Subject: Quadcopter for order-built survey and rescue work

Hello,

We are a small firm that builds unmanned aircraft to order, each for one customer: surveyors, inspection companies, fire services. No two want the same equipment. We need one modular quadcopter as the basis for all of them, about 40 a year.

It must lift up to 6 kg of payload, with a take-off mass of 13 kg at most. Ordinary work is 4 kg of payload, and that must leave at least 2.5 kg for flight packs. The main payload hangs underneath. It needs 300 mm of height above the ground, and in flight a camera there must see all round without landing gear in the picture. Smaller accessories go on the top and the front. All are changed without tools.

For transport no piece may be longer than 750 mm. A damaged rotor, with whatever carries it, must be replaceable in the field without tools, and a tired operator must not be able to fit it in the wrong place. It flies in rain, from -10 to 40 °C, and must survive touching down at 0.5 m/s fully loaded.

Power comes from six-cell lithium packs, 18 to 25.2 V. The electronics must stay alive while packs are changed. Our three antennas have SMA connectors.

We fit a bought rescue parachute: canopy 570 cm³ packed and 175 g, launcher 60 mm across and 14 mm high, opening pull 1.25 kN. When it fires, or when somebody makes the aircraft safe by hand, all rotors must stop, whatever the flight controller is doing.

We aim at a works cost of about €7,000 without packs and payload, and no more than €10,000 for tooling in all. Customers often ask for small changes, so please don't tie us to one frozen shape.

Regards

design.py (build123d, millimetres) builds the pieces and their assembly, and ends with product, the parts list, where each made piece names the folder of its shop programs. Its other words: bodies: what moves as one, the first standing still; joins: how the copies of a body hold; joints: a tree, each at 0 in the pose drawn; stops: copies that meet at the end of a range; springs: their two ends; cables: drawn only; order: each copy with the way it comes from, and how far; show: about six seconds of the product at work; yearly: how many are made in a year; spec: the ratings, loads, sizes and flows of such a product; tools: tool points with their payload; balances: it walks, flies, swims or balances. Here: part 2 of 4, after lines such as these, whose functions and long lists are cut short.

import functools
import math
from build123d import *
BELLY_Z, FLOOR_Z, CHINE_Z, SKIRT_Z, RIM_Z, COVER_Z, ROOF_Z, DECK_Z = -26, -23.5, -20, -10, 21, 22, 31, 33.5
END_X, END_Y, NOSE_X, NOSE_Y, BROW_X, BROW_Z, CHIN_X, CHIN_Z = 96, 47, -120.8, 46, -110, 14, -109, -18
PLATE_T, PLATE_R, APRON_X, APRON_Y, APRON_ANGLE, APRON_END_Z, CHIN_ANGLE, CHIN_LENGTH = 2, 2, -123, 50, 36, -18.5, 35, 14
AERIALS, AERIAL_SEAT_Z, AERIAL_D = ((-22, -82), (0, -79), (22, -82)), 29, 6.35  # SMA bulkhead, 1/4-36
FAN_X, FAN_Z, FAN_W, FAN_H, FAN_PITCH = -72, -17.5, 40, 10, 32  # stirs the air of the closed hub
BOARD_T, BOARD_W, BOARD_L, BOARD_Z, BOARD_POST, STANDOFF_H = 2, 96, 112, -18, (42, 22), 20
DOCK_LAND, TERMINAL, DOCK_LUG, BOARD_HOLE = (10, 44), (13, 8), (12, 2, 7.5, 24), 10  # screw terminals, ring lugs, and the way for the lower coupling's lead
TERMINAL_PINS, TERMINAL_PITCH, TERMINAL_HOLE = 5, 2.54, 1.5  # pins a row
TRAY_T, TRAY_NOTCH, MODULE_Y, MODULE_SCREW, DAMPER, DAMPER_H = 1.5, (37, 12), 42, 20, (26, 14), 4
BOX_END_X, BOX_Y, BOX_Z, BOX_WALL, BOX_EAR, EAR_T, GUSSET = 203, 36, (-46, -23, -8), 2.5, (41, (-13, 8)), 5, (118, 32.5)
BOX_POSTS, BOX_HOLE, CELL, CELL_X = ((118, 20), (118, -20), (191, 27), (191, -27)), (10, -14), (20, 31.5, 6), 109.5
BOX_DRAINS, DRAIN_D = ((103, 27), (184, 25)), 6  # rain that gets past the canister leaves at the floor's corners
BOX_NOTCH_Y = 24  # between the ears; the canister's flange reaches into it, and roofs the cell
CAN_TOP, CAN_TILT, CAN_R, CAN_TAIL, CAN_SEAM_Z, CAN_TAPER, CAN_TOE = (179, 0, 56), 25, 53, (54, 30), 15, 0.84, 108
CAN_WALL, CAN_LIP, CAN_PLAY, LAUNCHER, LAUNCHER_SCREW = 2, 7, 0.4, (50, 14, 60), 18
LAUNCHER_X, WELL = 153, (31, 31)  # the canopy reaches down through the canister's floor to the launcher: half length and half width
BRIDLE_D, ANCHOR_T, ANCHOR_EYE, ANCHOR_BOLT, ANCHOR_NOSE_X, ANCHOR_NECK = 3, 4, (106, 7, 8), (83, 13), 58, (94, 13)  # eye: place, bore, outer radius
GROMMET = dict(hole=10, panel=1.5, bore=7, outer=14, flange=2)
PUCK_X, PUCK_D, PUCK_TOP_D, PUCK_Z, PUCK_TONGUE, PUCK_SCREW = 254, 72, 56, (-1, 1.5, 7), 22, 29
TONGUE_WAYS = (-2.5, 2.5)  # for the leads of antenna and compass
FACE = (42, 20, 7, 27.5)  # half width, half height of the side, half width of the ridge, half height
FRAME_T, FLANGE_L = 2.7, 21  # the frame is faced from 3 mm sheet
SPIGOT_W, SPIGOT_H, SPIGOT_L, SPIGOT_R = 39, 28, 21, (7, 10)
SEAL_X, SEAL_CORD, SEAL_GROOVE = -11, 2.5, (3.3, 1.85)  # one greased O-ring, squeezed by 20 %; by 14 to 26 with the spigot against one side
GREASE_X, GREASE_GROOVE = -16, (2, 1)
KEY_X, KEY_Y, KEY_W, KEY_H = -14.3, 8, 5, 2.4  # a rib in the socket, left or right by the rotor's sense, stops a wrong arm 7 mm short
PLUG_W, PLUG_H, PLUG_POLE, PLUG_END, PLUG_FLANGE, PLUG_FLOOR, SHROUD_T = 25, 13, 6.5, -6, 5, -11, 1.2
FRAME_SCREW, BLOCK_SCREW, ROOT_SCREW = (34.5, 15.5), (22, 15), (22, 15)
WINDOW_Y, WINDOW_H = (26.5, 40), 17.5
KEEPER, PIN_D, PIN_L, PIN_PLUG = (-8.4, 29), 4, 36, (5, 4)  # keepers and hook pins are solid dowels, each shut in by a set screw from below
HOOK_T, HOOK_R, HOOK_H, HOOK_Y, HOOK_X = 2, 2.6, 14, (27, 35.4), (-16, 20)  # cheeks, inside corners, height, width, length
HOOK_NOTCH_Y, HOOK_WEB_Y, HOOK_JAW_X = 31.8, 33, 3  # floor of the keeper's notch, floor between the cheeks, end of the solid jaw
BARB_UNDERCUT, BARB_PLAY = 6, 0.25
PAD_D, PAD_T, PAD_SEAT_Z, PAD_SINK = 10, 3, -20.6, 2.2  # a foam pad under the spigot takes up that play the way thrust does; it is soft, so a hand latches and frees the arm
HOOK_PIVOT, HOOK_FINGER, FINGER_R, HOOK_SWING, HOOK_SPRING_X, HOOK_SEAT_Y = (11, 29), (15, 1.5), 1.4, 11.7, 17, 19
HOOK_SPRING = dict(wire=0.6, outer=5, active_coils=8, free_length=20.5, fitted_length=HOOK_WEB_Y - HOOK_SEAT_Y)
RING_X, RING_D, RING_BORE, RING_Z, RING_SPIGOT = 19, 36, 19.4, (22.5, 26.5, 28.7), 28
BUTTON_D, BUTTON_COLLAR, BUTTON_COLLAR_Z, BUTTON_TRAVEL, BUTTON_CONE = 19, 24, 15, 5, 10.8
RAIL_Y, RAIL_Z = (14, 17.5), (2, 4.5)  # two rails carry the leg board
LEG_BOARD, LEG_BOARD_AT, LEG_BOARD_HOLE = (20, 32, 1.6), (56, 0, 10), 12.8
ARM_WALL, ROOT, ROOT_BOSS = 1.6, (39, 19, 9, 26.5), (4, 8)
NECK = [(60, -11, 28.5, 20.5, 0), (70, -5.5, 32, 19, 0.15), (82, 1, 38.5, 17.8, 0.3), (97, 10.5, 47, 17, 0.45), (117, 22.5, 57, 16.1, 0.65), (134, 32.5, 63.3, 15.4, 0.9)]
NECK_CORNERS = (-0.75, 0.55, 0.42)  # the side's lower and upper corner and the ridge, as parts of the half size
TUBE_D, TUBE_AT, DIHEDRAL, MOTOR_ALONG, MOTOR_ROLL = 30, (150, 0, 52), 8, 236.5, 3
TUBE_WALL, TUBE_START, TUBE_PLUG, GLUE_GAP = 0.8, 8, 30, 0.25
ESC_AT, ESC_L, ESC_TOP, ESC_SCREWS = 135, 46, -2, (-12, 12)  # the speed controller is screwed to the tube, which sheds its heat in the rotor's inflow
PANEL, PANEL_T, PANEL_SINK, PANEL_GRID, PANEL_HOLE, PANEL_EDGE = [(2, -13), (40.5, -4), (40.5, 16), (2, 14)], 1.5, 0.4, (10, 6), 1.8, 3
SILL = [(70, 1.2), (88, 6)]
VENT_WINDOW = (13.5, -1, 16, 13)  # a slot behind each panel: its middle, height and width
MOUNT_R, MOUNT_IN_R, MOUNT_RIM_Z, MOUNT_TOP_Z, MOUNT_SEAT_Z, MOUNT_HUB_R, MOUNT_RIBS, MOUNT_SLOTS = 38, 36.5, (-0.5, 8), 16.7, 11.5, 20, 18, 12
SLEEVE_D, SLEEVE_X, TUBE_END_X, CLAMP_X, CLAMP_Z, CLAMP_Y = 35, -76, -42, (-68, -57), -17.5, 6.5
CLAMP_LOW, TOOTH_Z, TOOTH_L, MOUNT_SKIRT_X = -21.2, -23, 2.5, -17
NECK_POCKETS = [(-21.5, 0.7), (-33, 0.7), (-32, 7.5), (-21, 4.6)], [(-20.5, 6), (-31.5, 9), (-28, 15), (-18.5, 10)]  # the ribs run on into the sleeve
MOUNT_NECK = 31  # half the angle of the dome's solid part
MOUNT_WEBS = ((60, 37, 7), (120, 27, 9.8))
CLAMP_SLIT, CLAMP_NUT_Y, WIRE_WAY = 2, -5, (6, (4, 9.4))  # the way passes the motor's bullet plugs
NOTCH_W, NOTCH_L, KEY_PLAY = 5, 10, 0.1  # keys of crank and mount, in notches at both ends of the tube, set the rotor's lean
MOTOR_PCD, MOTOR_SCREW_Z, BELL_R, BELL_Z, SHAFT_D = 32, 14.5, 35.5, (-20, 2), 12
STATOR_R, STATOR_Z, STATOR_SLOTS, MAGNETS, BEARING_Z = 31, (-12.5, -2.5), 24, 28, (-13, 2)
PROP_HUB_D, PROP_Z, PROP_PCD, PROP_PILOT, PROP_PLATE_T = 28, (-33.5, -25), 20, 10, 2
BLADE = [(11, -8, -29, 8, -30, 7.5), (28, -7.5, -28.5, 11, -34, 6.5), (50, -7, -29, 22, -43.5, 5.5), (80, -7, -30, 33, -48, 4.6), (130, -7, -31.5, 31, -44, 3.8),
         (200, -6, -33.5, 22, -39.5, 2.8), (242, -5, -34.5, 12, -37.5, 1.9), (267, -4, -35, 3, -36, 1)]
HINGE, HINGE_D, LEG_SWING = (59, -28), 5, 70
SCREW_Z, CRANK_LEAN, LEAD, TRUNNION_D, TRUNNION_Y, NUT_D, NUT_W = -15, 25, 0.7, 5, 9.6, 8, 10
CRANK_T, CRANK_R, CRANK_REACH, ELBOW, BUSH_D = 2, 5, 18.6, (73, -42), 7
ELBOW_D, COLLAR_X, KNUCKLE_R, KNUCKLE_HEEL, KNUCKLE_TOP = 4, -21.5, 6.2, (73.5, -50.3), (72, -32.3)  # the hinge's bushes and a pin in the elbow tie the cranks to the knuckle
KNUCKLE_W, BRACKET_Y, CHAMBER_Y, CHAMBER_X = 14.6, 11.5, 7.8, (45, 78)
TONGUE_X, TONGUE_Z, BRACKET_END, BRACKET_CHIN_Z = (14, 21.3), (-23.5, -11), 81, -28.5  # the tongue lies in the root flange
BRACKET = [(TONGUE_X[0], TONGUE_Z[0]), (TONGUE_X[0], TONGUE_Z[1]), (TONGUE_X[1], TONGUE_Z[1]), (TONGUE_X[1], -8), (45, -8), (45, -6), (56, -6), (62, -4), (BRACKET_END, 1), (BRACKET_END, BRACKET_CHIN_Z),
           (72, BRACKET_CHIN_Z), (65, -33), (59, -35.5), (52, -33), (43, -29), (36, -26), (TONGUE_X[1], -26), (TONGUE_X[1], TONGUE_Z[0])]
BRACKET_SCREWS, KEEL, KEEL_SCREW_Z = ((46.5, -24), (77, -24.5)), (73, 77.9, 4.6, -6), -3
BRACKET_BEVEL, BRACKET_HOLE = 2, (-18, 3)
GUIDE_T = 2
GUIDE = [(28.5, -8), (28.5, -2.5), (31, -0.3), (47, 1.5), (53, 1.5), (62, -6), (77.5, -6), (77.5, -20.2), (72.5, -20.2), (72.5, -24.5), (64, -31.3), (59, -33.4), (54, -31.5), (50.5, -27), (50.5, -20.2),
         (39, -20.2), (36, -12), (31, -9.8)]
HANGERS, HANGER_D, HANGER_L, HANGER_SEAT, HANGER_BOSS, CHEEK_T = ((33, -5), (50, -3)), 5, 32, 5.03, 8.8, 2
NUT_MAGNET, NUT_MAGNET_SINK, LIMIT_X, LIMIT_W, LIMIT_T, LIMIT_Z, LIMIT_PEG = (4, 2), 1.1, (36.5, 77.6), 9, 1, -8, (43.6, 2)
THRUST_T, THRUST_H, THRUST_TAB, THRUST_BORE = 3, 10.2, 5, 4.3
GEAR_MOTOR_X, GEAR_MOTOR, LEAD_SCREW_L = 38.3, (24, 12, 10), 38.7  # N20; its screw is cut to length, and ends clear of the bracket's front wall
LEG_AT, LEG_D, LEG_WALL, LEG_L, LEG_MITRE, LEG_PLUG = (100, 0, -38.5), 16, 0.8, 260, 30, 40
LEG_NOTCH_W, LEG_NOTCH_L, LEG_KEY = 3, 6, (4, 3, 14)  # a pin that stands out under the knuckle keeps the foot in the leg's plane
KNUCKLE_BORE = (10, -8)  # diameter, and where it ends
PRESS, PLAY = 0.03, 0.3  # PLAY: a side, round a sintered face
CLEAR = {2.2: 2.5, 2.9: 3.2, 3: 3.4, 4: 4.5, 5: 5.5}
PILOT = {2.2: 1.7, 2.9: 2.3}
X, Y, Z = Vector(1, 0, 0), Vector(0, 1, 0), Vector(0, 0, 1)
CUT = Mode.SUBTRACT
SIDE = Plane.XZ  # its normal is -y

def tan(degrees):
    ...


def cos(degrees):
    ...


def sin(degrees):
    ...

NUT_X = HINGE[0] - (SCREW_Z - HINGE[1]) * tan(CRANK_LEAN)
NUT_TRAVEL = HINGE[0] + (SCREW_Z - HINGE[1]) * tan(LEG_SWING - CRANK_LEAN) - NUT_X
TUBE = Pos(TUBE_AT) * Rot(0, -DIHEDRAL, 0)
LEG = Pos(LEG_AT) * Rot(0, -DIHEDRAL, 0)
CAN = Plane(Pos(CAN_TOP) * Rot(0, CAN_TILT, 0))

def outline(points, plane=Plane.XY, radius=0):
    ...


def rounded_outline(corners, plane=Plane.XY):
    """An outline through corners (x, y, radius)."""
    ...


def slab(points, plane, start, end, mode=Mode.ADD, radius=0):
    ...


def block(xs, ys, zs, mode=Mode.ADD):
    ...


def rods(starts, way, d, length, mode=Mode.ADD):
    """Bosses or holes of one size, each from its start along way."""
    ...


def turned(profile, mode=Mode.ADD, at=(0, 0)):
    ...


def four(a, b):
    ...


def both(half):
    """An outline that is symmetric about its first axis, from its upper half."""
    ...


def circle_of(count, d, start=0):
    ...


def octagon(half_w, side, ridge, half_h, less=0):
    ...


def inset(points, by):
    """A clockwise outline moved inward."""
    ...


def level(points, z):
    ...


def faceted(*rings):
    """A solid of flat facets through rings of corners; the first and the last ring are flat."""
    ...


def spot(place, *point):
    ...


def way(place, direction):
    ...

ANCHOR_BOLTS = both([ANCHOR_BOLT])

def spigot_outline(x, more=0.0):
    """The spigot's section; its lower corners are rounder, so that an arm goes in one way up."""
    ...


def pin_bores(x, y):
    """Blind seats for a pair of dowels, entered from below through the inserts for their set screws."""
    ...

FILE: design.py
def make_dock_lug():
    """It lies with its barrel down, beyond the board's edge."""
    width, thick, barrel, reach = DOCK_LUG
    with BuildPart() as lug:
        rods([(0, 0, 0)], Z, width, thick)
        slab([(-width / 2, 0), (width / 2, 0), (width / 2, 7), (2, reach - 9), (-2, reach - 9), (-width / 2, 7)], Plane.XY, 0, thick)
        rods([(0, reach, thick - barrel / 2 + 0.3)], -Y, barrel, 11)
        rods([(0, reach, thick - barrel / 2 + 0.3)], -Y, 5.5, 2, CUT)
        rods([(0, 0, 0)], Z, 6.4, thick, CUT)
    return lug.part


def make_power_board():
    with BuildPart() as board:
        slab(four(BOARD_W / 2, BOARD_L / 2), Plane.XY, 0, BOARD_T)
        rods(level(four(*BOARD_POST), 0), Z, 3.2, BOARD_T, CUT)
        rods([(0, 0, 0)], Z, BOARD_HOLE, BOARD_T, CUT)
        with Locations(*level(four(*DOCK_LAND), BOARD_T / 2)):
            with GridLocations(TERMINAL_PITCH, TERMINAL_PITCH, TERMINAL_PINS, TERMINAL_PINS):
                Cylinder(TERMINAL_HOLE / 2, BOARD_T, mode=CUT)
    return board.part


TRAY = both([(TRAY_NOTCH[0], TRAY_NOTCH[1]), (BOARD_W / 2, TRAY_NOTCH[1]), (BOARD_W / 2, 30), (30, BOARD_L / 2), (-30, BOARD_L / 2), (-BOARD_W / 2, 30), (-BOARD_W / 2, TRAY_NOTCH[1]), (-TRAY_NOTCH[0], TRAY_NOTCH[1])])
TRAY_HOLES = [*((x, y, CLEAR[3]) for x, y in four(*BOARD_POST) + four(MODULE_SCREW, MODULE_Y)), (0, 0, 34)]


def make_tray():
    with BuildPart() as tray:
        slab(TRAY, Plane.XY, 0, TRAY_T)
        for x, y, d in TRAY_HOLES:
            rods([(x, y, 0)], Z, d, TRAY_T, CUT)
    return tray.part


def cased(length, width, height, radius=2):
    slab(four(length / 2, width / 2), Plane.XY, 0, height, radius=radius)


def make_flight_controller():
    with BuildPart() as unit:
        cased(68, 42, 9)
        slab(four(19, 19), Plane.XY, 9, 15, radius=3)
        with Locations((0, 0, 9)):
            with GridLocations(54, 12, 2, 3):
                Box(5, 9, 6, mode=CUT)
    return unit.part


def make_module():
    with BuildPart() as unit:
        cased(54, 26, 12)
        with Locations((0, 0, 12)):
            with GridLocations(0, 4.5, 1, 5):
                Box(54, 2.2, 5, mode=CUT)
        rods([(sx * MODULE_SCREW, 0, 0) for sx in (1, -1)], Z, 3, 6, CUT)
    return unit.part


def make_fan():
    with BuildPart() as fan:
        cased(FAN_W, FAN_W, FAN_H, 3)
        rods([(0, 0, 0)], Z, FAN_W - 2.5, FAN_H, CUT)
        rods([(0, 0, 0)], Z, 19, FAN_H - 1)
        with PolarLocations(14, 7):
            Box(11.5, 7.5, 0.8, rotation=(40, 0, 0), align=(Align.CENTER, Align.MIN, Align.MIN))
        rods(level(four(FAN_PITCH / 2, FAN_PITCH / 2), 0), Z, CLEAR[3], FAN_H, CUT)
    return fan.part


def make_bulkhead(d, head_d, head_h, length, bore=0):
    """A panel fitting: its head stands on z = 0, its threaded barrel points down."""
    with BuildPart() as part:
        turned([(0, -length), (d / 2, -length), (d / 2, 0), (head_d / 2, 0), (head_d / 2, head_h - 0.6), (head_d / 2 - 0.6, head_h), (0, head_h)])
        if bore:
            rods([(0, 0, head_h)], -Z, bore, 0.6, CUT)
    return part.part


def make_aerial_socket():
    with BuildPart() as part:
        extrude(outline(circle_of(6, 9.2)), amount=-2, dir=Z)
        turned([(0, -7), (2, -7), (2, 0), (AERIAL_D / 2, 0), (AERIAL_D / 2, 17), (2.3, 17), (2.3, 15), (0.5, 15), (0.5, 17), (0, 17)])
    return part.part


# ---- Tail
ANCHOR_Z, EYE_MOUTH = BELLY_Z - PLATE_T - ANCHOR_T, 9.6


def make_bridle_anchor():
    (eye_x, bore, r), (bolt_x, bolt_y) = ANCHOR_EYE, ANCHOR_BOLT
    half = [(eye_x + r, r - 1, 6), (*ANCHOR_NECK, 0), (bolt_x + 5, bolt_y + 7, 4), (bolt_x - 5, bolt_y + 7, 4), (ANCHOR_NOSE_X - 7, 5, 4)]
    with BuildPart() as anchor:
        extrude(rounded_outline([*half, *((x, -y, radius) for x, y, radius in reversed(half))]), amount=ANCHOR_T)
        rods(level([*ANCHOR_BOLTS, (ANCHOR_NOSE_X, 0)], 0), Z, CLEAR[5], ANCHOR_T, CUT)
        rods([(eye_x, 0, 0)], Z, bore, ANCHOR_T, CUT)
        chamfer(anchor.edges().filter_by(GeomType.CIRCLE).filter_by(lambda edge: abs(edge.radius - bore / 2) < 0.01), (EYE_MOUTH - bore) / 2)
    return anchor.part


def make_tail_box():
    low, crease, top = BOX_Z
    def rings(less):
        return [level(both([(END_X + less, y - less), (x - 6 - less, y - less), (x - less, y - 6 - less)]), z)
                for x, y, z in ((BOX_END_X - 10, BOX_Y - 1, low + less), (BOX_END_X, BOX_Y + 2, crease), (BOX_END_X - 3, BOX_Y, top))]

    with BuildPart() as box:
        add(faceted(*rings(0)))
        slab([(-46, -19), (-35, -28), (35, -28), (46, -19), (46, 13), (34, 13), (BOX_NOTCH_Y, top), (-BOX_NOTCH_Y, top), (-34, 13), (-46, 13)], Plane.YZ, END_X, END_X + EAR_T)
        # The launcher's bay, gussets, posts, and ways for the bridle's anchor and the cables
        add(faceted(*rings(BOX_WALL)), mode=CUT)
        for sy in (1, -1):
            slab([(END_X + 1, top - 8), (END_X + 1, 11), (END_X + EAR_T, 11), (GUSSET[0], top), (GUSSET[0], top - 8)], SIDE, -sy * BOX_Y, -sy * GUSSET[1])
        block((END_X, END_X + EAR_T), (-ANCHOR_NECK[1] - 1, ANCHOR_NECK[1] + 1), (ANCHOR_Z - 1, ANCHOR_Z + ANCHOR_T + 1), CUT)
        posts = level(BOX_POSTS, top)
        rods(posts[:2], -Z, 7.5, top - low - 1)
        rods(posts[2:], -Z, 9, top - low - 6)
        rods(posts, -Z, PILOT[2.9], 10, CUT)
        rods([(LAUNCHER_X, sy * LAUNCHER_SCREW, low) for sy in (1, -1)], Z, CLEAR[3], BOX_WALL, CUT)
        rods(level(both(BOX_DRAINS), low), Z, DRAIN_D, BOX_WALL, CUT)
        rods([(END_X, sy * BOX_EAR[0], z) for sy in (1, -1) for z in BOX_EAR[1]], X, CLEAR[4], EAR_T, CUT)
        rods([(END_X + EAR_T, sy * BOX_EAR[0], BOX_EAR[1][0]) for sy in (1, -1)], X, 7.8, 3, CUT)
        rods([(END_X, sy * BOX_HOLE[0], BOX_HOLE[1]) for sy in (1, -1)], X, GROMMET["hole"], EAR_T, CUT)
    return box.part


def make_parachute_cell():
    with BuildPart() as cell:
        cased(*CELL, 1.5)
    return cell.part


@functools.cache
def canister(less, under=0, down_to=CAN_SEAM_Z):
    """The leaning canister, round in front and squared behind, from its top down to a level cut."""
    r, x, y = CAN_R - less, CAN_TAIL[0] - less, CAN_TAIL[1] - less / 2
    touch = math.degrees(math.atan2(y, x) + math.acos(r / math.hypot(x, y)))
    with BuildPart() as solid:
        with BuildSketch(CAN.offset(-under)):
            with BuildLine():
                ThreePointArc((r * cos(touch), r * sin(touch)), (-r, 0), (r * cos(touch), -r * sin(touch)))
                Polyline((r * cos(touch), -r * sin(touch)), (x, -y), (x, y), (r * cos(touch), r * sin(touch)))
            make_face()
        extrude(amount=120, dir=-CAN.z_dir)
        split(bisect_by=Plane.XY.offset(down_to), keep=Keep.TOP)
    return solid.part


def tub(less, floor_z):
    """The tapering tub under the canister."""
    rim = canister(less).faces().sort_by(Axis.Z)[0].outer_wire()
    return Solid.make_loft([rim, rim.scale(CAN_TAPER, about=(CAN_TOE, 0, CAN_SEAM_Z)).moved(Pos(0, 0, floor_z - CAN_SEAM_Z))], ruled=True)


def can_beads(radius):
    z = CAN_SEAM_Z + 4
    x = CAN_TOP[0] - (CAN_TOP[2] - z) * tan(CAN_TILT)
    return [(x, radius, z), (x, -radius, z), (x - radius / cos(CAN_TILT), 0, z)]


def well(less):
    return [(LAUNCHER_X + x, y) for x, y in four(WELL[0] - less, WELL[1] - less)]


def make_parachute_base():
    floor, lip = BOX_Z[2], CAN_WALL + CAN_PLAY
    with BuildPart() as base:
        add(canister(lip))
        add(canister(lip + CAN_WALL), mode=CUT)
        split(bisect_by=Plane.XY.offset(CAN_SEAM_Z + CAN_LIP), keep=Keep.BOTTOM)
        with Locations(*can_beads(CAN_R - lip - 0.6)):
            Sphere(1.6)
        add(tub(0, floor + 1))
        slab(both([(END_X + PLAY, BOX_NOTCH_Y - PLAY), (END_X + EAR_T + PLAY, BOX_NOTCH_Y - PLAY), (END_X + EAR_T + PLAY, GUSSET[1] - PLAY), (GUSSET[0] + PLAY, GUSSET[1] - PLAY),
                   (GUSSET[0] + PLAY, BOX_Y), (BOX_END_X - 9, BOX_Y), (BOX_END_X - 3, BOX_Y - 6)]), Plane.XY, floor, floor + BOX_WALL - 0.2)
        block((BOX_END_X - 6, PUCK_X), (-PUCK_TONGUE, PUCK_TONGUE), (floor + 1, PUCK_Z[0]))
        rods([(PUCK_X, 0, floor + 1)], Z, PUCK_D, PUCK_Z[0] - floor - 1)
        # Room for canopy, bridle, antenna and leads
        add(tub(lip + CAN_WALL, floor + BOX_WALL), mode=CUT)
        rods([(PUCK_X, 0, floor + BOX_WALL)], Z, 50, 6, CUT)
        slab(well(0), Plane.XY, floor, floor + BOX_WALL + 1, CUT, 6)
        block((ANCHOR_EYE[0] + 3, LAUNCHER_X), (-BRIDLE_D - 1, BRIDLE_D + 1), (floor, floor + BOX_WALL + 1), CUT)
        rods([(186, y, -3.8) for y in TONGUE_WAYS], X, 3, 50, CUT)
        block((LAUNCHER_X, 196), (-5, 5), (floor - 1, -2.3), CUT)
        posts = level(BOX_POSTS, floor)
        rods(posts, Z, CLEAR[2.9], BOX_WALL + 1, CUT)
        rods(level(posts, floor + BOX_WALL), Z, 6.2, 14, CUT)
        rods([(PUCK_X, sy * PUCK_SCREW, floor) for sy in (1, -1)], Z, CLEAR[2.2], 8, CUT)
        rods([(PUCK_X, sy * PUCK_SCREW, floor) for sy in (1, -1)], Z, 4.8, 5, CUT)
    return base.part


def make_parachute_lid():
    with BuildPart() as lid:
        add(canister(0))
        chamfer(lid.faces().sort_by(Axis(CAN_TOP, CAN.z_dir))[-1].edges(), 0.8)
        add(canister(CAN_WALL, CAN_WALL), mode=CUT)
        with Locations(*can_beads(CAN_R - CAN_WALL - CAN_PLAY - 0.6)):
            Sphere(1.8, mode=CUT)
    return lid.part


def make_launcher():
    with BuildPart() as unit:
        turned([(0, 0), (LAUNCHER[0] / 2, 0), (LAUNCHER[0] / 2, LAUNCHER[1] - 3), (LAUNCHER[2] / 2, LAUNCHER[1] - 1.5), (LAUNCHER[2] / 2, LAUNCHER[1]), (0, LAUNCHER[1])])
        rods([(0, sy * LAUNCHER_SCREW, 0) for sy in (1, -1)], Z, 3, 7, CUT)
    return unit.part


def make_canopy():
    inside = 2 * CAN_WALL + CAN_PLAY + 0.5
    with BuildPart() as pack:
        add(canister(CAN_WALL + 0.5, CAN_WALL + 0.3, CAN_SEAM_Z + CAN_LIP + 0.5))
        add(canister(inside, CAN_WALL + 1))
        add(tub(inside, -2))
        slab(well(0.5), Plane.XY, BOX_Z[0] + BOX_WALL + LAUNCHER[1], 0, radius=6)
    return pack.part


def make_antenna_cap():
    low, shoulder, top = PUCK_Z
    with BuildPart() as cap:
        turned([(0, top), (PUCK_TOP_D / 2, top), (PUCK_D / 2, shoulder), (PUCK_D / 2, low), (25, low), (25, top - 2), (0, top - 2)])
        rods([(0, sy * PUCK_SCREW, low) for sy in (1, -1)], Z, PILOT[2.2], 5.5, CUT)
    return cap.part


def make_antenna():
    with BuildPart() as patch:
        rods([(0, 0, 0)], Z, 46, 3.5)
        block((-12.5, 12.5), (-12.5, 12.5), (3.5, 8.5))
    return patch.part


# ---- Arm
def neck_section(plane, half_w, half_h, roundness):
    """Eight sides that swell from the root's octagon to a circle."""
    low, high, ridge = NECK_CORNERS
    flat = [Vector(p) for p in ((1, low), (1, high), (ridge, 1), (-ridge, 1), (-1, high), (-1, low), (-ridge, -1), (ridge, -1))]
    edges = []
    for k, (a, b) in enumerate(zip(flat, [*flat[1:], flat[0]])):
        points = [p * (1 - roundness) + Vector(cos(45 * k + turn), sin(45 * k + turn)) * roundness for p, turn in ((a, -22.5), ((a + b) / 2, 0), (b, 22.5))]
        points = [plane.from_local_coords((p.X * half_w, p.Y * half_h)) for p in points]
        edges.append(Edge.make_three_point_arc(*points) if roundness else Edge.make_line(points[0], points[2]))
    return Wire(edges)


def tube_plane(along):
    return Plane(TUBE * Plane.YZ.offset(along).location)


def arm_body(wall):
    """Root, crank and the plug for the tube as one solid; with a wall, the room inside."""
    plug_r = TUBE_D / 2 - TUBE_WALL - GLUE_GAP - wall
    rows = [neck_section(Plane((x, 0, (z0 + z1) / 2), x_dir=Y, z_dir=X), y - wall * 1.05, (z1 - z0) / 2 - wall * 1.1, t) for x, z0, z1, y, t in NECK]
    radii = (plug_r + GLUE_GAP * 3, plug_r) if wall else (TUBE_D / 2, TUBE_D / 2)
    rows += [neck_section(tube_plane(along), r, r, 1) for along, r in zip((0, TUBE_START), radii)]
    mouth = octagon(*ROOT, wall * 1.1)
    corners = [tuple(edge @ 0) for edge in rows[0].edges()]
    root = faceted([(FLANGE_L, y, z) for y, z in (mouth[-1], *mouth[:-1])], corners)
    plug = Solid.extrude(Face(neck_section(tube_plane(TUBE_START), plug_r, plug_r, 1)), way(TUBE, X) * TUBE_PLUG)
    return root.fuse(Solid.make_loft(rows), plug)


def panel_plane(sy):
    """On the flat side of the root, x along it, y up."""
    start = Vector(FLANGE_L, sy * ROOT[0])
    along = (Vector(NECK[0][0], sy * NECK[0][3]) - start).normalized()
    return Plane(start, x_dir=along, z_dir=along.cross(Z))


def arm_room():
    """The arm's hollow, less the bosses for the flange's screws, the cheeks for the leg's dowels and a sill at the end of its slot"""
    (y, z), (half, length), (rear, front), cheek = ROOT_SCREW, ROOT_BOSS, HANGERS, BRACKET_Y + PLAY
    with BuildPart() as room:
        add(arm_body(ARM_WALL))
        for sy, sz in four(1, 1):
            block((FLANGE_L, FLANGE_L + length), (sy * (y - half), sy * (y + half)), (sz * (z - half), sz * FACE[3]), CUT)
        for sy in (1, -1):
            slab([(FLANGE_L, -30), (FLANGE_L, -11), (rear[0] - 4.6, rear[1] + 2), (rear[0] - 1, rear[1] + 4.8), (front[0] - 4, 1.6), (SILL[0][0] + 3, 1.6), (SILL[0][0] + 3, -30)], SIDE, -sy * (cheek - 1), -sy * (cheek + CHEEK_T), CUT)
            rods([(rear[0], sy * cheek, rear[1])], Y * sy, HANGER_BOSS, HANGER_L / 2 - cheek + 0.5, CUT)
            rods([(front[0], sy * cheek, front[1])], Y * sy, HANGER_BOSS, FACE[0], CUT)
            block((front[0] - 1.5, front[0] + 1.5), (sy * cheek, sy * FACE[0]), (-30, front[1]), CUT)
        slab([*SILL, (SILL[1][0], -10), (SILL[0][0], -10)], SIDE, -FACE[0], FACE[0], CUT)
    return room.part


def tube_key(start, d, width, length):
    """A key under a plug, for the notch in its tube's end."""
    block((start - 1, start + length - width / 2), (KEY_PLAY - width / 2, width / 2 - KEY_PLAY), (0.2 - d / 2, 1.5 - d / 2))


def tube_notch(start, d, width, length):
    with BuildSketch() as notch:
        with Locations((start, 0)):
            SlotOverall(2 * length, width)
    extrude(notch.sketch, amount=-d, mode=CUT)


def arm_outside():
    with BuildPart() as outside:
        add(arm_body(0))
        chamfer(outside.faces().sort_by(Axis.X)[-1].edges(), 0.5)
        with Locations(TUBE):
            tube_key(TUBE_START, TUBE_D, NOTCH_W, NOTCH_L)
        block(KEEL[:2], (-KEEL[2], KEEL[2]), (KEEL[3], 0))
    return outside.part

def arm_openings():
    """Panel seats with their windows, the ring's seat, and the slot for the leg bracket less its keel."""
    with BuildPart() as openings:
        slab([(FLANGE_L, -30), (FLANGE_L, -3.8), (62, -3.8), (BRACKET_END + PLAY, 1.4), (BRACKET_END + PLAY, -30)], SIDE, -BRACKET_Y - PLAY, BRACKET_Y + PLAY)
        block(KEEL[:2], (-KEEL[2], KEEL[2]), (KEEL[3], 2), CUT)
        for sy in (1, -1):
            slab(inset(PANEL[::-1], -PLAY), panel_plane(sy), sy * PANEL_SINK, -sy * 3)
            with BuildSketch(panel_plane(sy)):
                with Locations(VENT_WINDOW[:2]):
                    SlotOverall(*VENT_WINDOW[2:], rotation=90)
            extrude(amount=2.5, both=True)
        rods([(RING_X, 0, RING_Z[0] - 2.9)], Z, RING_D + 2 * PLAY, 12)
    return openings.part


def make_arm():
    with BuildPart() as arm:
        add(arm_outside())
        add(arm_room(), mode=CUT)
        add(arm_openings(), mode=CUT)
        rods([(FLANGE_L, y, z) for y, z in four(*ROOT_SCREW)], X, 4, ROOT_BOSS[1] + 2, CUT)
        rods([(x, -FACE[0], z) for x, z in HANGERS], Y, HANGER_SEAT, 2 * FACE[0], CUT)
        rods([(KEEL[1], 0, KEEL_SCREW_Z)], -X, 3, 10, CUT)
    return arm.part


TUBE_END = MOTOR_ALONG + TUBE_END_X


def make_arm_tube():
    with BuildPart() as tube:
        rods([(TUBE_START, 0, 0)], X, TUBE_D, TUBE_END - TUBE_START)
        rods([(TUBE_START, 0, 0)], X, TUBE_D - 2 * TUBE_WALL, TUBE_END - TUBE_START, CUT)
        with BuildSketch(SIDE):
            with Locations((TUBE_END, 0)):
                SlotOverall(2 * NOTCH_L, NOTCH_W)
        extrude(amount=TUBE_D, both=True, mode=CUT)
        tube_notch(TUBE_START, TUBE_D, NOTCH_W, NOTCH_L)
        rods([(ESC_AT + x, 0, 0) for x in ESC_SCREWS], -Z, CLEAR[3], TUBE_D, CUT)
    return tube.part


@functools.cache
def make_root_flange():
    """For an arm whose rotor turns anticlockwise."""
    slot = HOOK_H / 2 + PLAY
    with BuildPart() as flange:
        slab(octagon(*FACE), Plane.YZ, 0, FLANGE_L)
        chamfer(flange.edges().filter_by(Axis.X).group_by(Axis.Y)[0] + flange.edges().filter_by(Axis.X).group_by(Axis.Y)[-1], 1)
        extrude(spigot_outline(0), amount=1 - SPIGOT_L)
        loft([spigot_outline(1 - SPIGOT_L), spigot_outline(-SPIGOT_L, -0.8)])
        for x, (width, depth) in ((SEAL_X, SEAL_GROOVE), (GREASE_X, GREASE_GROOVE)):
            extrude(spigot_outline(x, 1) - spigot_outline(x, -depth), amount=width / 2, both=True, mode=CUT)
        block((-SPIGOT_L, KEY_X + 0.5), (KEY_Y - KEY_W / 2 - 0.6, KEY_Y + KEY_W / 2 + 0.6), (SPIGOT_H / 2 - KEY_H - 0.6, SPIGOT_H), CUT)
        rods([(RING_X, 0, RING_Z[0] - 2.5)], Z, RING_D - 0.2, RING_Z[1] - RING_Z[0] + 2.5)
        rods([(RING_X, 0, RING_Z[1])], Z, RING_D + 0.3, 2, CUT)
        for sy in (1, -1):
            block((9, 14), (sy * (FACE[0] - 0.7), sy * FACE[0]), (-10, 10), CUT)
        # Button guide, hook chambers, connector seat, the pad's seat and the board's rails
        rods([(RING_X, 0, slot)], Z, BUTTON_COLLAR + 5, RING_Z[0] - slot)
        block((-SPIGOT_L, PLUG_END), (-PLUG_W / 2 - PLAY, PLUG_W / 2 + PLAY), (-PLUG_H / 2 - PLAY, PLUG_H / 2 + PLAY), CUT)
        block((PLUG_END, 3), (-11, 11), (-5.3, 5.3), CUT)
        block((2, FLANGE_L + 13), (-14, 14), (-8, 8), CUT)
        rods([(0, sy * FRAME_SCREW[0], FRAME_SCREW[1]) for sy in (1, -1)], X, 6.4, 2.2, CUT)
        rods([(RING_X, 0, 0)], Z, 2 * BUTTON_CONE + 0.6, 30, CUT)
        rods([(RING_X, 0, BUTTON_COLLAR_Z - BUTTON_TRAVEL)], Z, BUTTON_COLLAR + 2 * PLAY, 30, CUT)
        rods([(RING_X, 0, RING_Z[0])], Z, RING_SPIGOT + 2 * GLUE_GAP, 10, CUT)
        rods([(0, 0, PAD_SEAT_Z)], X, PAD_D + 0.4, PAD_SINK, CUT)
        block((PAD_SINK + 3, TONGUE_X[0] - 2.5), (-11, 11), (-22, -7), CUT)
        block((PAD_SINK + 3, FLANGE_L), (-GEAR_MOTOR[1] / 2 - 0.7, GEAR_MOTOR[1] / 2 + 0.7), (SCREW_Z - GEAR_MOTOR[2] / 2 - 0.7, -7), CUT)
        block((TONGUE_X[0] - PLAY, FLANGE_L), (-BRACKET_Y - PLAY, BRACKET_Y + PLAY), (TONGUE_Z[0] - 2 * PLAY, TONGUE_Z[1] + 2 * PLAY), CUT)
        for sy in (1, -1):
            block((2, FLANGE_L), (sy * 22, sy * 39.5), (-slot, slot), CUT)
            block((0, 3), (sy * WINDOW_Y[0], sy * 39.5), (-slot, slot), CUT)
            for sz in (1, -1):
                block((4, FLANGE_L), (sy * 34.5, sy * 39.5), (sz * 9.5, sz * 17), CUT)
                block((3, FLANGE_L), (sy * 13, sy * 23), (sz * (HOOK_H - slot - HOOK_T), sz * slot), CUT)
            rods([(HOOK_SPRING_X, sy * HOOK_SEAT_Y, 0)], Y * sy, HOOK_SPRING["outer"] + 0.6, 4, CUT)
            slab([(FLANGE_L - 1, -RAIL_Z[1]), (FLANGE_L + 2, -RAIL_Z[1]), (FLANGE_L + 7, 0), (HANGERS[1][0] - 6, RAIL_Z[0]), (LEG_BOARD_AT[0], RAIL_Z[0]), (LEG_BOARD_AT[0], RAIL_Z[1]), (FLANGE_L - 1, RAIL_Z[1])],
                 SIDE, -sy * RAIL_Y[0], -sy * RAIL_Y[1])
        posts = [(LEG_BOARD_AT[0], sy * LEG_BOARD_HOLE, LEG_BOARD_AT[2]) for sy in (1, -1)]
        rods(posts, -Z, 6, LEG_BOARD_AT[2] - RAIL_Z[0])
        rods(posts, -Z, PILOT[2.2], 6.5, CUT)
        screws = [(0, y, z) for y, z in four(*ROOT_SCREW)]
        rods(screws, X, CLEAR[4], FLANGE_L, CUT)
        rods(screws, X, 7.4, FLANGE_L - 6, CUT)
        pin_bores(*HOOK_PIVOT)
    return flange.part


def make_root_flange_cw():
    with BuildPart() as flange:
        add(mirror(make_root_flange(), Plane.XZ, mode=Mode.PRIVATE))
    return flange.part


def make_spigot_seal():
    """An O-ring as it lies stretched in its groove."""
    path = spigot_outline(0, SEAL_CORD / 2 - SEAL_GROOVE[1]).face().outer_wire()
    with BuildPart() as seal:
        with BuildSketch(Plane(path @ 0, z_dir=path % 0)):
            Circle(SEAL_CORD / 2)
        sweep(path=path)
    return seal.part


def barb(y):
    """A point of the barb's face."""
    return KEEPER[0] - (PIN_D / 2 + BARB_PLAY) / cos(BARB_UNDERCUT) + (KEEPER[1] - y) * tan(BARB_UNDERCUT), y


# The hook's corners and their radii, from its tip: lead-in, barb, notch, finger under the button, tail, back.
HOOK = [(HOOK_X[0], 31.2, 1), (barb(HOOK_Y[0])[0] - 1.2, HOOK_Y[0], 0.5), (*barb(HOOK_Y[0]), 0.3), (*barb(HOOK_NOTCH_Y), HOOK_R), (-5.6, HOOK_NOTCH_Y, HOOK_R), (-4, HOOK_Y[0], 0.5),
        (5, HOOK_Y[0], HOOK_R), (HOOK_FINGER[0] - 3.5, HOOK_FINGER[1], 1), (*HOOK_FINGER, FINGER_R), (HOOK_FINGER[0], 23, 6), (HOOK_X[1], 30, 1), (HOOK_X[1], HOOK_Y[1], 1), (-12.5, HOOK_Y[1], 5)]
HOOK_BORE, HOOK_SLOT = PIN_D + 0.03, HOOK_H - 2 * HOOK_T


def make_hook():
    with BuildPart() as hook:
        extrude(rounded_outline(HOOK), amount=HOOK_H / 2, both=True)
        # Spring and leads lie between the cheeks
        with BuildSketch(SIDE.offset(-HOOK_WEB_Y)):
            with Locations((HOOK_JAW_X + HOOK_X[1], 0)):
                SlotOverall(2 * HOOK_X[1], HOOK_SLOT)
        extrude(amount=HOOK_WEB_Y, mode=CUT)
        block((0, HOOK_X[1]), (0, HOOK_Y[0]), (-HOOK_SLOT / 2, HOOK_SLOT / 2), CUT)
        rods([(*HOOK_PIVOT, -HOOK_H)], Z, HOOK_BORE, 2 * HOOK_H, CUT)
    return hook.part


CONE_R = math.hypot(RING_X - HOOK_FINGER[0] + FINGER_R, HOOK_FINGER[1] + FINGER_R) - FINGER_R  # where the cone meets the hooks' fingers
BUTTON = [(0, HOOK_H / 2 - 1), (CONE_R - 1, HOOK_H / 2 - 1), (BUTTON_CONE, HOOK_H / 2 + BUTTON_CONE - CONE_R), (BUTTON_CONE, BUTTON_COLLAR_Z), (BUTTON_COLLAR / 2, BUTTON_COLLAR_Z),
          (BUTTON_COLLAR / 2, RING_Z[0]), (BUTTON_D / 2, RING_Z[0]), (BUTTON_D / 2, RING_Z[2] - 0.5), (BUTTON_D / 2 - 0.5, RING_Z[2]), (0, RING_Z[2])]


def make_release_button():
    with BuildPart() as button:
        turned(BUTTON)
    return button.part


RING = [(RING_BORE / 2, RING_Z[0]), (RING_SPIGOT / 2 - 0.4, RING_Z[0]), (RING_SPIGOT / 2, RING_Z[0] + 0.4), (RING_SPIGOT / 2, RING_Z[1]), (RING_D / 2, RING_Z[1]),
        (RING_D / 2, RING_Z[2] - 0.6), (RING_D / 2 - 0.6, RING_Z[2]), (RING_BORE / 2 + 0.6, RING_Z[2]), (RING_BORE / 2, RING_Z[2] - 0.6)]


def make_button_ring():
    with BuildPart() as ring:
        turned(RING)
    return ring.part


def panel_holes():
    (x0, low0), (x1, low1), (_, high1), (_, high0) = PANEL
    columns, rows = PANEL_GRID
    for i in range(columns):
        x = x0 + PANEL_EDGE + (x1 - x0 - 2 * PANEL_EDGE) * i / (columns - 1)
        low, high = (a + (b - a) * (x - x0) / (x1 - x0) for a, b in ((low0, low1), (high0, high1)))
        yield from ((x, low + PANEL_EDGE + (high - low - 2 * PANEL_EDGE) * j / (rows - 1)) for j in range(rows))


def make_vent_panel():
    with BuildPart() as panel:
        with BuildSketch():
            Polygon(*PANEL, align=None)
            with Locations(*panel_holes()):
                Rectangle(PANEL_HOLE, PANEL_HOLE, mode=CUT)
        extrude(amount=PANEL_T)
    return panel.part


def make_speed_controller():
    """Its round back lies in the tube; its sockets face both ways along it."""
    r = TUBE_D / 2 - TUBE_WALL
    with BuildPart() as unit:
        rods([(-ESC_L / 2, 0, -0.1)], X, 2 * r - 0.2, ESC_L)
        split(bisect_by=Plane.XY.offset(ESC_TOP), keep=Keep.BOTTOM)
        block((-ESC_L / 2 - 8, -ESC_L / 2), (-8, 8), (ESC_TOP - 8, ESC_TOP))
        rods([(ESC_L / 2, y, ESC_TOP - 4) for y in (-6, 0, 6)], X, 5, 4)
        rods([(x, 0, -r) for x in ESC_SCREWS], Z, 3, 7, CUT)
    return unit.part


def make_leg_board():
    with BuildPart() as board:
        slab(four(LEG_BOARD[0] / 2, LEG_BOARD[1] / 2), Plane.XY, 0, LEG_BOARD[2])
        rods([(0, sy * LEG_BOARD_HOLE, 0) for sy in (1, -1)], Z, 2.7, LEG_BOARD[2], CUT)
    return board.part


# ---- Motor and propeller
def motor_mount(sense):
    """The two hands differ in the lean of their keys."""
    low, high = MOUNT_RIM_Z
    clamp = (SLEEVE_X + 1, TUBE_END_X - 3.2)
    with BuildPart() as mount:
        # The skirt from the rim down to the sleeve, and the clamp with a tooth at each end
        rods([(0, 0, -SLEEVE_D / 2)], Z, 2 * MOUNT_R, SLEEVE_D / 2 + low)
        slab([(MOUNT_SKIRT_X, low), (-MOUNT_R - 1, low), (-MOUNT_R - 1, 1 - SLEEVE_D / 2), (1 - MOUNT_R, 1 - SLEEVE_D / 2)], SIDE, -MOUNT_R, MOUNT_R, Mode.INTERSECT)
        rods([(SLEEVE_X, 0, 0)], X, SLEEVE_D, -SLEEVE_X - 31)
        slab([(clamp[0], -12), (clamp[0], TOOTH_Z), (clamp[0] + 1, TOOTH_Z), (clamp[0] + TOOTH_L, CLAMP_LOW), (clamp[1] - TOOTH_L, CLAMP_LOW), (clamp[1] - 1, TOOTH_Z), (clamp[1], TOOTH_Z), (clamp[1], -12)],
             SIDE, -CLAMP_Y - 1.5, CLAMP_Y + 1.5)
        turned([(0, -30), (MOUNT_IN_R, -30), (MOUNT_IN_R, high - 2.5), (MOUNT_HUB_R, MOUNT_SEAT_Z), (MOUNT_HUB_R, MOUNT_TOP_Z), (30, MOUNT_TOP_Z - 3.5), (41, 20), (0, 20)], CUT)
        turned([(0, MOUNT_TOP_Z), (MOUNT_HUB_R, MOUNT_TOP_Z), (MOUNT_R - 2, high + 1.5), (MOUNT_R, high), (MOUNT_R, low), (MOUNT_IN_R - 0.1, low), (MOUNT_IN_R - 0.1, high - 2.6),
                (MOUNT_HUB_R + 0.5, MOUNT_SEAT_Z), (0, MOUNT_SEAT_Z)])
        # Cooling slots between the ribs, long and short in turn, and round the rim
        with BuildSketch() as slots:
            for k in range(MOUNT_RIBS):
                turn = 360 / MOUNT_RIBS * (k + 0.5)
                if abs(turn - 180) > MOUNT_NECK:
                    with Locations(Rot(0, 0, turn)):
                        Polygon(*both([(MOUNT_HUB_R + 1, 2.4), (31, 4.1), (34.5, 4.1), (34.5, 0.9), (28.5, 0.7)]), align=None)
        extrude(slots.sketch.moved(Pos(0, 0, high - 3)), amount=15, dir=Z, mode=CUT)
        # Toward the tube the dome is solid down to the bell, to carry the thrust and keep the wires off the rim
        inner, under = MOUNT_HUB_R + 0.4, BELL_Z[1] + 0.9
        neck = [(inner, under), (MOUNT_R - 1, under), (MOUNT_R - 1, high - 1), (inner, MOUNT_TOP_Z - 2)]
        revolve(outline(neck, SIDE).rotate(Axis.Z, 180 - MOUNT_NECK), Axis.Z, 2 * MOUNT_NECK)
        for half_angle, outer, top in MOUNT_WEBS:
            web = [(inner, under), (outer, under), (outer, top), (inner, MOUNT_SEAT_Z + 0.3)]
            revolve(outline(web, SIDE).rotate(Axis.Z, 180 - half_angle), Axis.Z, 2 * half_angle)
        for sy in (1, -1):
            for pocket in NECK_POCKETS:
                slab([(x, sy * y) for x, y in pocket], Plane.XY, MOUNT_SEAT_Z, MOUNT_TOP_Z + 3, CUT)
        with Locations((0, 0, (low + high) / 2 - 0.5)):
            with PolarLocations(MOUNT_R - 1, MOUNT_SLOTS - 2, start_angle=-135, angular_range=300):
                Box(4, 9.5, 2.8, mode=CUT)
        with Locations((0, 0, MOUNT_TOP_Z)):
            with PolarLocations(15.5, 4, start_angle=45):
                Box(5.5, 11, 3, mode=CUT)
        rods(level(circle_of(4, MOTOR_PCD), MOUNT_SEAT_Z), Z, CLEAR[4], 8, CUT)
        rods(level(circle_of(4, MOTOR_PCD), MOTOR_SCREW_Z), Z, 8, 8, CUT)
        # The slit clamp, and the way for the phase wires
        rods([(SLEEVE_X, 0, 0)], X, TUBE_D + 0.1, TUBE_END_X - SLEEVE_X, CUT)
        with Locations(*(Rot(turn - MOTOR_ROLL * sense, 0, 0) for turn in (0, 180))):
            block((TUBE_END_X - NOTCH_L + NOTCH_W / 2, TUBE_END_X), (TUBE_D / 2 - 2, TUBE_D / 2 + 1), (KEY_PLAY - NOTCH_W / 2, NOTCH_W / 2 - KEY_PLAY))
        with Locations(Plane((SLEEVE_X, 0, 0), z_dir=X)):
            Cone(TUBE_D / 2 + 0.8, TUBE_D / 2, 0.8, align=(Align.CENTER, Align.CENTER, Align.MIN), mode=CUT)
        block((SLEEVE_X, TUBE_END_X - 2), (-CLAMP_SLIT / 2, CLAMP_SLIT / 2), (-30, 0), CUT)
        block((clamp[1], TUBE_END_X - 2), (-20, 20), (-30, -7), CUT)
        block((TUBE_END_X - 1, -MOUNT_HUB_R + 1), (-WIRE_WAY[0], WIRE_WAY[0]), WIRE_WAY[1], CUT)
        rods([(x, -20, CLAMP_Z) for x in CLAMP_X], Y, CLEAR[3], 40, CUT)
        rods([(x, CLAMP_Y, CLAMP_Z) for x in CLAMP_X], Y, 6.4, 10, CUT)
        for x in CLAMP_X:
            slab([(x + a, CLAMP_Z + b) for a, b in circle_of(6, 6.6)], SIDE, -CLAMP_NUT_Y, CLAMP_Y + 10, CUT)
    return mount.part


def make_motor_mount():
    return motor_mount(1)


def make_motor_mount_cw():
    return motor_mount(-1)


def make_motor_base():
    with BuildPart() as base:
        turned([(10.5, BEARING_Z[0]), (12.5, BEARING_Z[0]), (12.5, 4), (MOUNT_HUB_R, 4), (MOUNT_HUB_R, MOUNT_SEAT_Z), (10.5, MOUNT_SEAT_Z), (10.5, BEARING_Z[1]), (9.5, BEARING_Z[1]),
                (9.5, BEARING_Z[0] + 5), (10.5, BEARING_Z[0] + 5)])
        rods(level(circle_of(4, MOTOR_PCD), 4), Z, 4, 8, CUT)
    return base.part


def make_motor_stator():
    with BuildPart() as stator:
        with BuildSketch(Plane.XY.offset(STATOR_Z[0])):
            Circle(21)
            Circle(12.5, mode=CUT)
            with PolarLocations(0, STATOR_SLOTS):
                Polygon(*both([(20, 1.2), (29.5, 1.2), (29.5, 3.2), (STATOR_R - 0.2, 3.2)]), align=None)
            with PolarLocations(16.5, 6):
                Circle(2.5, mode=CUT)
        extrude(amount=STATOR_Z[1] - STATOR_Z[0], dir=Z)
    return stator.part


def make_motor_winding():
    low, high = STATOR_Z
    with BuildPart() as coils:
        with Locations((0, 0, (low + high) / 2)):
            with PolarLocations(25.3, STATOR_SLOTS):
                Box(8, 5, high - low + 5)
                Box(8, 2.4, high - low, mode=CUT)
        turned([(19, high + 0.5), (22, high + 0.5), (22, high + 3.5), (19, high + 3.5)])
    return coils.part


def make_motor_bell():
    low, high = BELL_Z
    r = SHAFT_D / 2
    with BuildPart() as bell:
        turned([(0, PROP_Z[1] - 5), (PROP_PILOT / 2 - 0.02, PROP_Z[1] - 5), (PROP_PILOT / 2 - 0.02, PROP_Z[1]), (14, PROP_Z[1]), (14, low), (BELL_R - 1.5, low), (BELL_R, low + 1.5), (BELL_R - 0.5, low + 2), (BELL_R, low + 2.5), (BELL_R, low + 3.5),
                (BELL_R - 0.5, low + 4), (BELL_R, low + 4.5), (BELL_R, high), (BELL_R - 2, high), (BELL_R - 2, low + 2.5), (14, low + 2.5), (14, BEARING_Z[0] - 1), (r + 1.3, BEARING_Z[0] - 1),
                (r + 1.3, BEARING_Z[0]), (r, BEARING_Z[0]), (r, BEARING_Z[1] + 5), (r + 1.3, BEARING_Z[1] + 5), (r + 1.3, BEARING_Z[1] + 7), (0, BEARING_Z[1] + 7)])
        rods(level(circle_of(6, 48), low), Z, 14, 3, CUT)
        rods(level(circle_of(4, PROP_PCD, 45), PROP_Z[1]), Z, 3, 7, CUT)
    return bell.part


def make_motor_magnets():
    low, high = STATOR_Z
    with BuildPart() as magnets:
        turned([(STATOR_R + 0.4, low), (BELL_R - 2, low), (BELL_R - 2, high), (STATOR_R + 0.4, high)])
        with Locations((0, 0, (low + high) / 2)):
            with PolarLocations(STATOR_R + 1, MAGNETS):
                Box(2, 1.2, high - low, mode=CUT)
    return magnets.part


def blade_section(r, x0, z0, x1, z1, thick):
    lead, tail = Vector(x0, r, z0), Vector(x1, r, z1)
    up = (tail - lead).normalized().cross(Y) * thick
    upper, lower = ([lead + (tail - lead) * f + up * h for f, h in row] for row in (((1, 0.08), (0.65, 0.55), (0.3, 0.7), (0.07, 0.4)), ((0.07, -0.25), (0.3, -0.3), (0.65, -0.15), (1, -0.08))))
    return Wire([Edge.make_spline([*upper, lead, *lower]), Edge.make_line(lower[-1], upper[0])])


def make_propeller_ccw():
    with BuildPart() as prop:
        blade = Solid.make_loft([blade_section(*row) for row in BLADE])
        rods([(0, 0, PROP_Z[0])], Z, PROP_HUB_D, PROP_Z[1] - PROP_Z[0])
        with PolarLocations(0, 2):
            add(blade)
        rods([(0, 0, PROP_Z[1])], Z, PROP_HUB_D + 4, 2, CUT)
        rods([(0, 0, PROP_Z[0])], Z, PROP_PILOT, 10, CUT)
        rods(level(circle_of(4, PROP_PCD, 45), PROP_Z[0]), Z, 3.2, 10, CUT)
    return prop.part


def make_propeller_cw():
    with BuildPart() as prop:
        add(mirror(make_propeller_ccw(), Plane.XZ, mode=Mode.PRIVATE))
    return prop.part


PROP_PLATE_D = PROP_HUB_D - 1
PROP_PLATE_HOLES = [(0, 0, 6), *((x, y, CLEAR[3]) for x, y in circle_of(4, PROP_PCD, 45))]


def make_propeller_plate():
    with BuildPart() as plate:
        rods([(0, 0, 0)], Z, PROP_PLATE_D, PROP_PLATE_T)
        for x, y, d in PROP_PLATE_HOLES:
            rods([(x, y, 0)], Z, d, PROP_PLATE_T, CUT)
    return plate.part


# ---- Leg
HANGER_BORE = HANGER_D + 0.1


def make_guide_plate():
    """Its long slot guides the nut's trunnion, and that slot's ends are the leg's stops."""
    with BuildPart() as plate:
        with BuildSketch():
            Polygon(*GUIDE[::-1], align=None)
            with Locations((NUT_X + NUT_TRAVEL / 2, SCREW_Z)):
                SlotOverall(NUT_TRAVEL + TRUNNION_D + 0.05, TRUNNION_D + 0.2, mode=CUT)
            with Locations((CHAMBER_X[0] - THRUST_T / 2, SCREW_Z)):
                Rectangle(THRUST_T + 0.15, THRUST_TAB + 0.2, mode=CUT)
            with Locations(HINGE):
                Circle(HINGE_D / 2 + 0.01, mode=CUT)
            with Locations(*HANGERS):
                Circle(HANGER_BORE / 2, mode=CUT)
        extrude(amount=GUIDE_T)
    return plate.part


def make_thrust_plate():
    with BuildPart() as plate:
        with BuildSketch():
            Rectangle(2 * CHAMBER_Y - 0.2, THRUST_H)
            Rectangle(2 * TRUNNION_Y, THRUST_TAB)
            Circle(THRUST_BORE / 2, mode=CUT)
        extrude(amount=THRUST_T)
    return plate.part


def bracket_bevel(sy):
    slab([(BRACKET_END - BRACKET_BEVEL, sy * BRACKET_Y), (BRACKET_END, sy * BRACKET_Y), (BRACKET_END, sy * (BRACKET_Y - BRACKET_BEVEL))], Plane.XY, -21, -3, CUT)


def make_leg_bracket():
    _, width, height = GEAR_MOTOR
    with BuildPart() as bracket:
        slab(BRACKET, SIDE, -CHAMBER_Y, BRACKET_Y)
        bracket_bevel(-1)
        rods([(BRACKET_END, 0, BRACKET_HOLE[0])], -X, BRACKET_HOLE[1], 2, CUT)
        # Crank chamber, the thrust plate's room, the guide plate's recess, which is open upward, and the motor's pocket
        block(CHAMBER_X, (-CHAMBER_Y, CHAMBER_Y), (-40, 5), CUT)
        block((GEAR_MOTOR_X, CHAMBER_X[0]), (-CHAMBER_Y, CHAMBER_Y), (SCREW_Z - THRUST_H / 2 - PLAY, SCREW_Z + THRUST_H / 2 + PLAY), CUT)
        slab(inset(GUIDE, -GLUE_GAP), SIDE, CHAMBER_Y - PLAY, CHAMBER_Y + GUIDE_T, CUT)
        block(CHAMBER_X, (-CHAMBER_Y - GUIDE_T, -CHAMBER_Y), (LIMIT_Z, 5), CUT)
        rods([(x, CHAMBER_Y, z) for x, z in BRACKET_SCREWS], -Y, 6.8, 2 * CHAMBER_Y)
        # A ledge and a peg for the limit board
        block((CHAMBER_X[1] - 1.8, CHAMBER_X[1]), (-CHAMBER_Y + 3, CHAMBER_Y - 3), (LIMIT_Z - 1.8, LIMIT_Z))
        rods([(LIMIT_PEG[0], 0, LIMIT_Z)], Z, LIMIT_PEG[1] - 0.2, LIMIT_T)
        block((73.5, CHAMBER_X[1]), (-CHAMBER_Y, CHAMBER_Y), (BRACKET_CHIN_Z, -26))
        # The motor floats endwise: the screw's thrust goes through one of its two collars into the thrust plate
        block((0, GEAR_MOTOR_X), (-width / 2 - PLAY, CHAMBER_Y), (SCREW_Z - height / 2 - PLAY, SCREW_Z + height / 2 + PLAY), CUT)
        block((0, 28), (-width / 2 - PLAY, CHAMBER_Y), (SCREW_Z, 0), CUT)
        rods([(x, CHAMBER_Y, z) for x, z in BRACKET_SCREWS], -Y, PILOT[2.9], 12, CUT)
        rods([(HINGE[0], 0, HINGE[1])], -Y, HINGE_D, BRACKET_Y, CUT)
        rods([(CHAMBER_X[1], 0, KEEL_SCREW_Z)], X, CLEAR[3], 4, CUT)
    return bracket.part


def make_bracket_cover():
    _, width, height = GEAR_MOTOR
    with BuildPart() as cover:
        slab(BRACKET, SIDE, -BRACKET_Y, -CHAMBER_Y)
        bracket_bevel(1)
        block((TONGUE_X[1], GUIDE[0][0] + 1), (width / 2 + PLAY, CHAMBER_Y), (SCREW_Z - height / 2 + PLAY, SCREW_Z + height / 2 - PLAY))
        slab(inset(GUIDE, -GLUE_GAP), SIDE, -CHAMBER_Y - GUIDE_T, -CHAMBER_Y, CUT)
        rods([(x, 0, z) for x, z in BRACKET_SCREWS], Y, CLEAR[2.9], BRACKET_Y, CUT)
        rods([(HINGE[0], 0, HINGE[1])], Y, HINGE_D, BRACKET_Y, CUT)
    return cover.part


def make_leg_motor():
    length, width, height = GEAR_MOTOR
    with BuildPart() as motor:
        rods([(-length, 0, 0)], X, width, length - 9)
        block((-length, 0), (-width, width), (-height / 2, height / 2), Mode.INTERSECT)
        # Gearbox in front; encoder board and magnet behind
        for xs in ((-9, 0), (-length - 3, -length - 2)):
            block(xs, (-width / 2, width / 2), (-height / 2, height / 2))
        rods([(-length, 0, 0)], -X, 4.8, 5)
        rods([(-length - 5, 0, 0)], -X, 7.6, 3)
        rods([(0, 0, 0)], -X, 3.05, 4, CUT)
    return motor.part


def make_lead_screw():
    with BuildPart() as screw:
        rods([(-4, 0, 0)], X, 3, 4.5)
        rods([(0.5, 0, 0)], X, 4, LEAD_SCREW_L - 0.5)
        chamfer(screw.edges().sort_by(Axis.X)[-1], 0.5)
    return screw.part


MAGNET_SEAT = NUT_D / 2 - NUT_MAGNET_SINK


def make_leg_nut():
    r, end = TRUNNION_D / 2, TRUNNION_Y
    with BuildPart() as nut:
        turned([(0, -end), (r - 0.3, -end), (r, 0.3 - end), (r, -NUT_W / 2), (NUT_D / 2, -NUT_W / 2), (NUT_D / 2, NUT_W / 2), (r, NUT_W / 2), (r, end - 0.3), (r - 0.3, end), (0, end)])
        rods([(-NUT_D, 0, 0)], X, 4, 2 * NUT_D, CUT)
        rods([(0, MAGNET_SEAT, 0)], Y, NUT_MAGNET[0] + 0.1, NUT_D, CUT)
    return nut.part


def make_limit_board():
    with BuildPart() as board:
        slab(four((LIMIT_X[1] - LIMIT_X[0]) / 2, LIMIT_W / 2), Plane.XY, 0, LIMIT_T)
        rods([(LIMIT_PEG[0] - sum(LIMIT_X) / 2, 0, 0)], Z, LIMIT_PEG[1], LIMIT_T, CUT)
    return board.part


CRANK_SLOT = TRUNNION_D + 0.2


def crank_outline():
    """A slotted arm above the hinge, and a leg down to the knuckle's elbow."""
    tip = (HINGE[0] - CRANK_REACH * sin(CRANK_LEAN), HINGE[1] + CRANK_REACH * cos(CRANK_LEAN))
    with BuildSketch() as sketch:
        for end in (tip, ELBOW):
            SlotCenterPoint(((HINGE[0] + end[0]) / 2, (HINGE[1] + end[1]) / 2), end, 2 * CRANK_R)
        with Locations(HINGE):
            Circle(CRANK_R + 1.5)
    return sketch.sketch


def make_leg_crank():
    near, far = ((HINGE[0] - r * sin(CRANK_LEAN), HINGE[1] + r * cos(CRANK_LEAN)) for r in (SCREW_Z - HINGE[1] - 0.4, CRANK_REACH))
    with BuildPart() as crank:
        extrude(crank_outline(), amount=CRANK_T)
        with BuildSketch():
            SlotCenterPoint(((near[0] + far[0]) / 2, (near[1] + far[1]) / 2), far, CRANK_SLOT)
        extrude(amount=CRANK_T, mode=CUT)
        rods([(*HINGE, 0)], Z, BUSH_D - PRESS, CRANK_T, CUT)
        rods([(*ELBOW, 0)], Z, ELBOW_D, CRANK_T, CUT)
    return crank.part


LEG_PLUG_D = LEG_D - 2 * (LEG_WALL + GLUE_GAP)


def along_leg(x, z):
    point = spot(LEG, x, 0, z)
    return point.X, point.Z


def knuckle_outline(front, plane=SIDE):
    """From the side: the eye and the neck down to the elbow, and then the corners that are given."""
    (x, z), step = HINGE, KNUCKLE_R * cos(45)
    return rounded_outline([(x - 2 * step, z, KNUCKLE_R - 0.1), (*KNUCKLE_HEEL, 3), *front, (*KNUCKLE_TOP, 3.2), (x, z + 2 * step, KNUCKLE_R - 0.1)], plane)


KNUCKLE_NECK, KNUCKLE_FRONT = KNUCKLE_W / 2 - CRANK_T, (-8.2, 9.3)


def make_leg_knuckle():
    """One piece of metal from the hinge into the leg's tube."""
    with BuildPart() as knuckle:
        extrude(knuckle_outline([(*along_leg(COLLAR_X, z), 0) for z in KNUCKLE_FRONT]), amount=KNUCKLE_NECK, both=True)
        rods([LEG.position], -way(LEG, X), LEG_D, -COLLAR_X)
        rods([LEG.position], way(LEG, X), LEG_PLUG_D, LEG_PLUG)
        chamfer(knuckle.faces().sort_by(Axis.X)[-1].edges(), 0.5)
        rods([spot(LEG, KNUCKLE_BORE[1], 0, 0)], way(LEG, X), KNUCKLE_BORE[0], LEG_PLUG - KNUCKLE_BORE[1], CUT)
        rods([spot(LEG, LEG_KEY[0], 0, -LEG_D / 2)], way(LEG, Z), LEG_KEY[1], LEG_D, CUT)
        rods([(HINGE[0], -KNUCKLE_NECK, HINGE[1])], Y, BUSH_D - PRESS, KNUCKLE_W, CUT)
        rods([(ELBOW[0], -KNUCKLE_NECK, ELBOW[1])], Y, ELBOW_D, KNUCKLE_W, CUT)
    return knuckle.part


CLIP_GROOVE = (4, 2 * BRACKET_Y + 0.5, 0.8)  # DIN 6799 4: diameter, start, width

HINGE_PIN = [(0, -1.8), (3.5, -1.8), (4, -1.3), (4, 0), (HINGE_D / 2 - 0.02, 0), (HINGE_D / 2 - 0.02, CLIP_GROOVE[1]), (CLIP_GROOVE[0] / 2, CLIP_GROOVE[1]), (CLIP_GROOVE[0] / 2, sum(CLIP_GROOVE[1:])),
             (HINGE_D / 2 - 0.02, sum(CLIP_GROOVE[1:])), (HINGE_D / 2 - 0.02, 25.6), (HINGE_D / 2 - 0.42, 26), (0, 26)]


def make_hinge_pin():
    with BuildPart() as pin:
        turned(HINGE_PIN)
    return pin.part


MITRE = Plane((LEG_L, 0, 0), z_dir=(cos(LEG_MITRE), 0, -sin(LEG_MITRE)))


def make_leg_tube():
    with BuildPart() as tube:
        rods([(0, 0, 0)], X, LEG_D, LEG_L + LEG_D)
        rods([(0, 0, 0)], X, LEG_D - 2 * LEG_WALL, LEG_L + LEG_D, CUT)
        split(bisect_by=MITRE, keep=Keep.BOTTOM)
        tube_notch(0, LEG_D, LEG_NOTCH_W, LEG_NOTCH_L)
    return tube.part
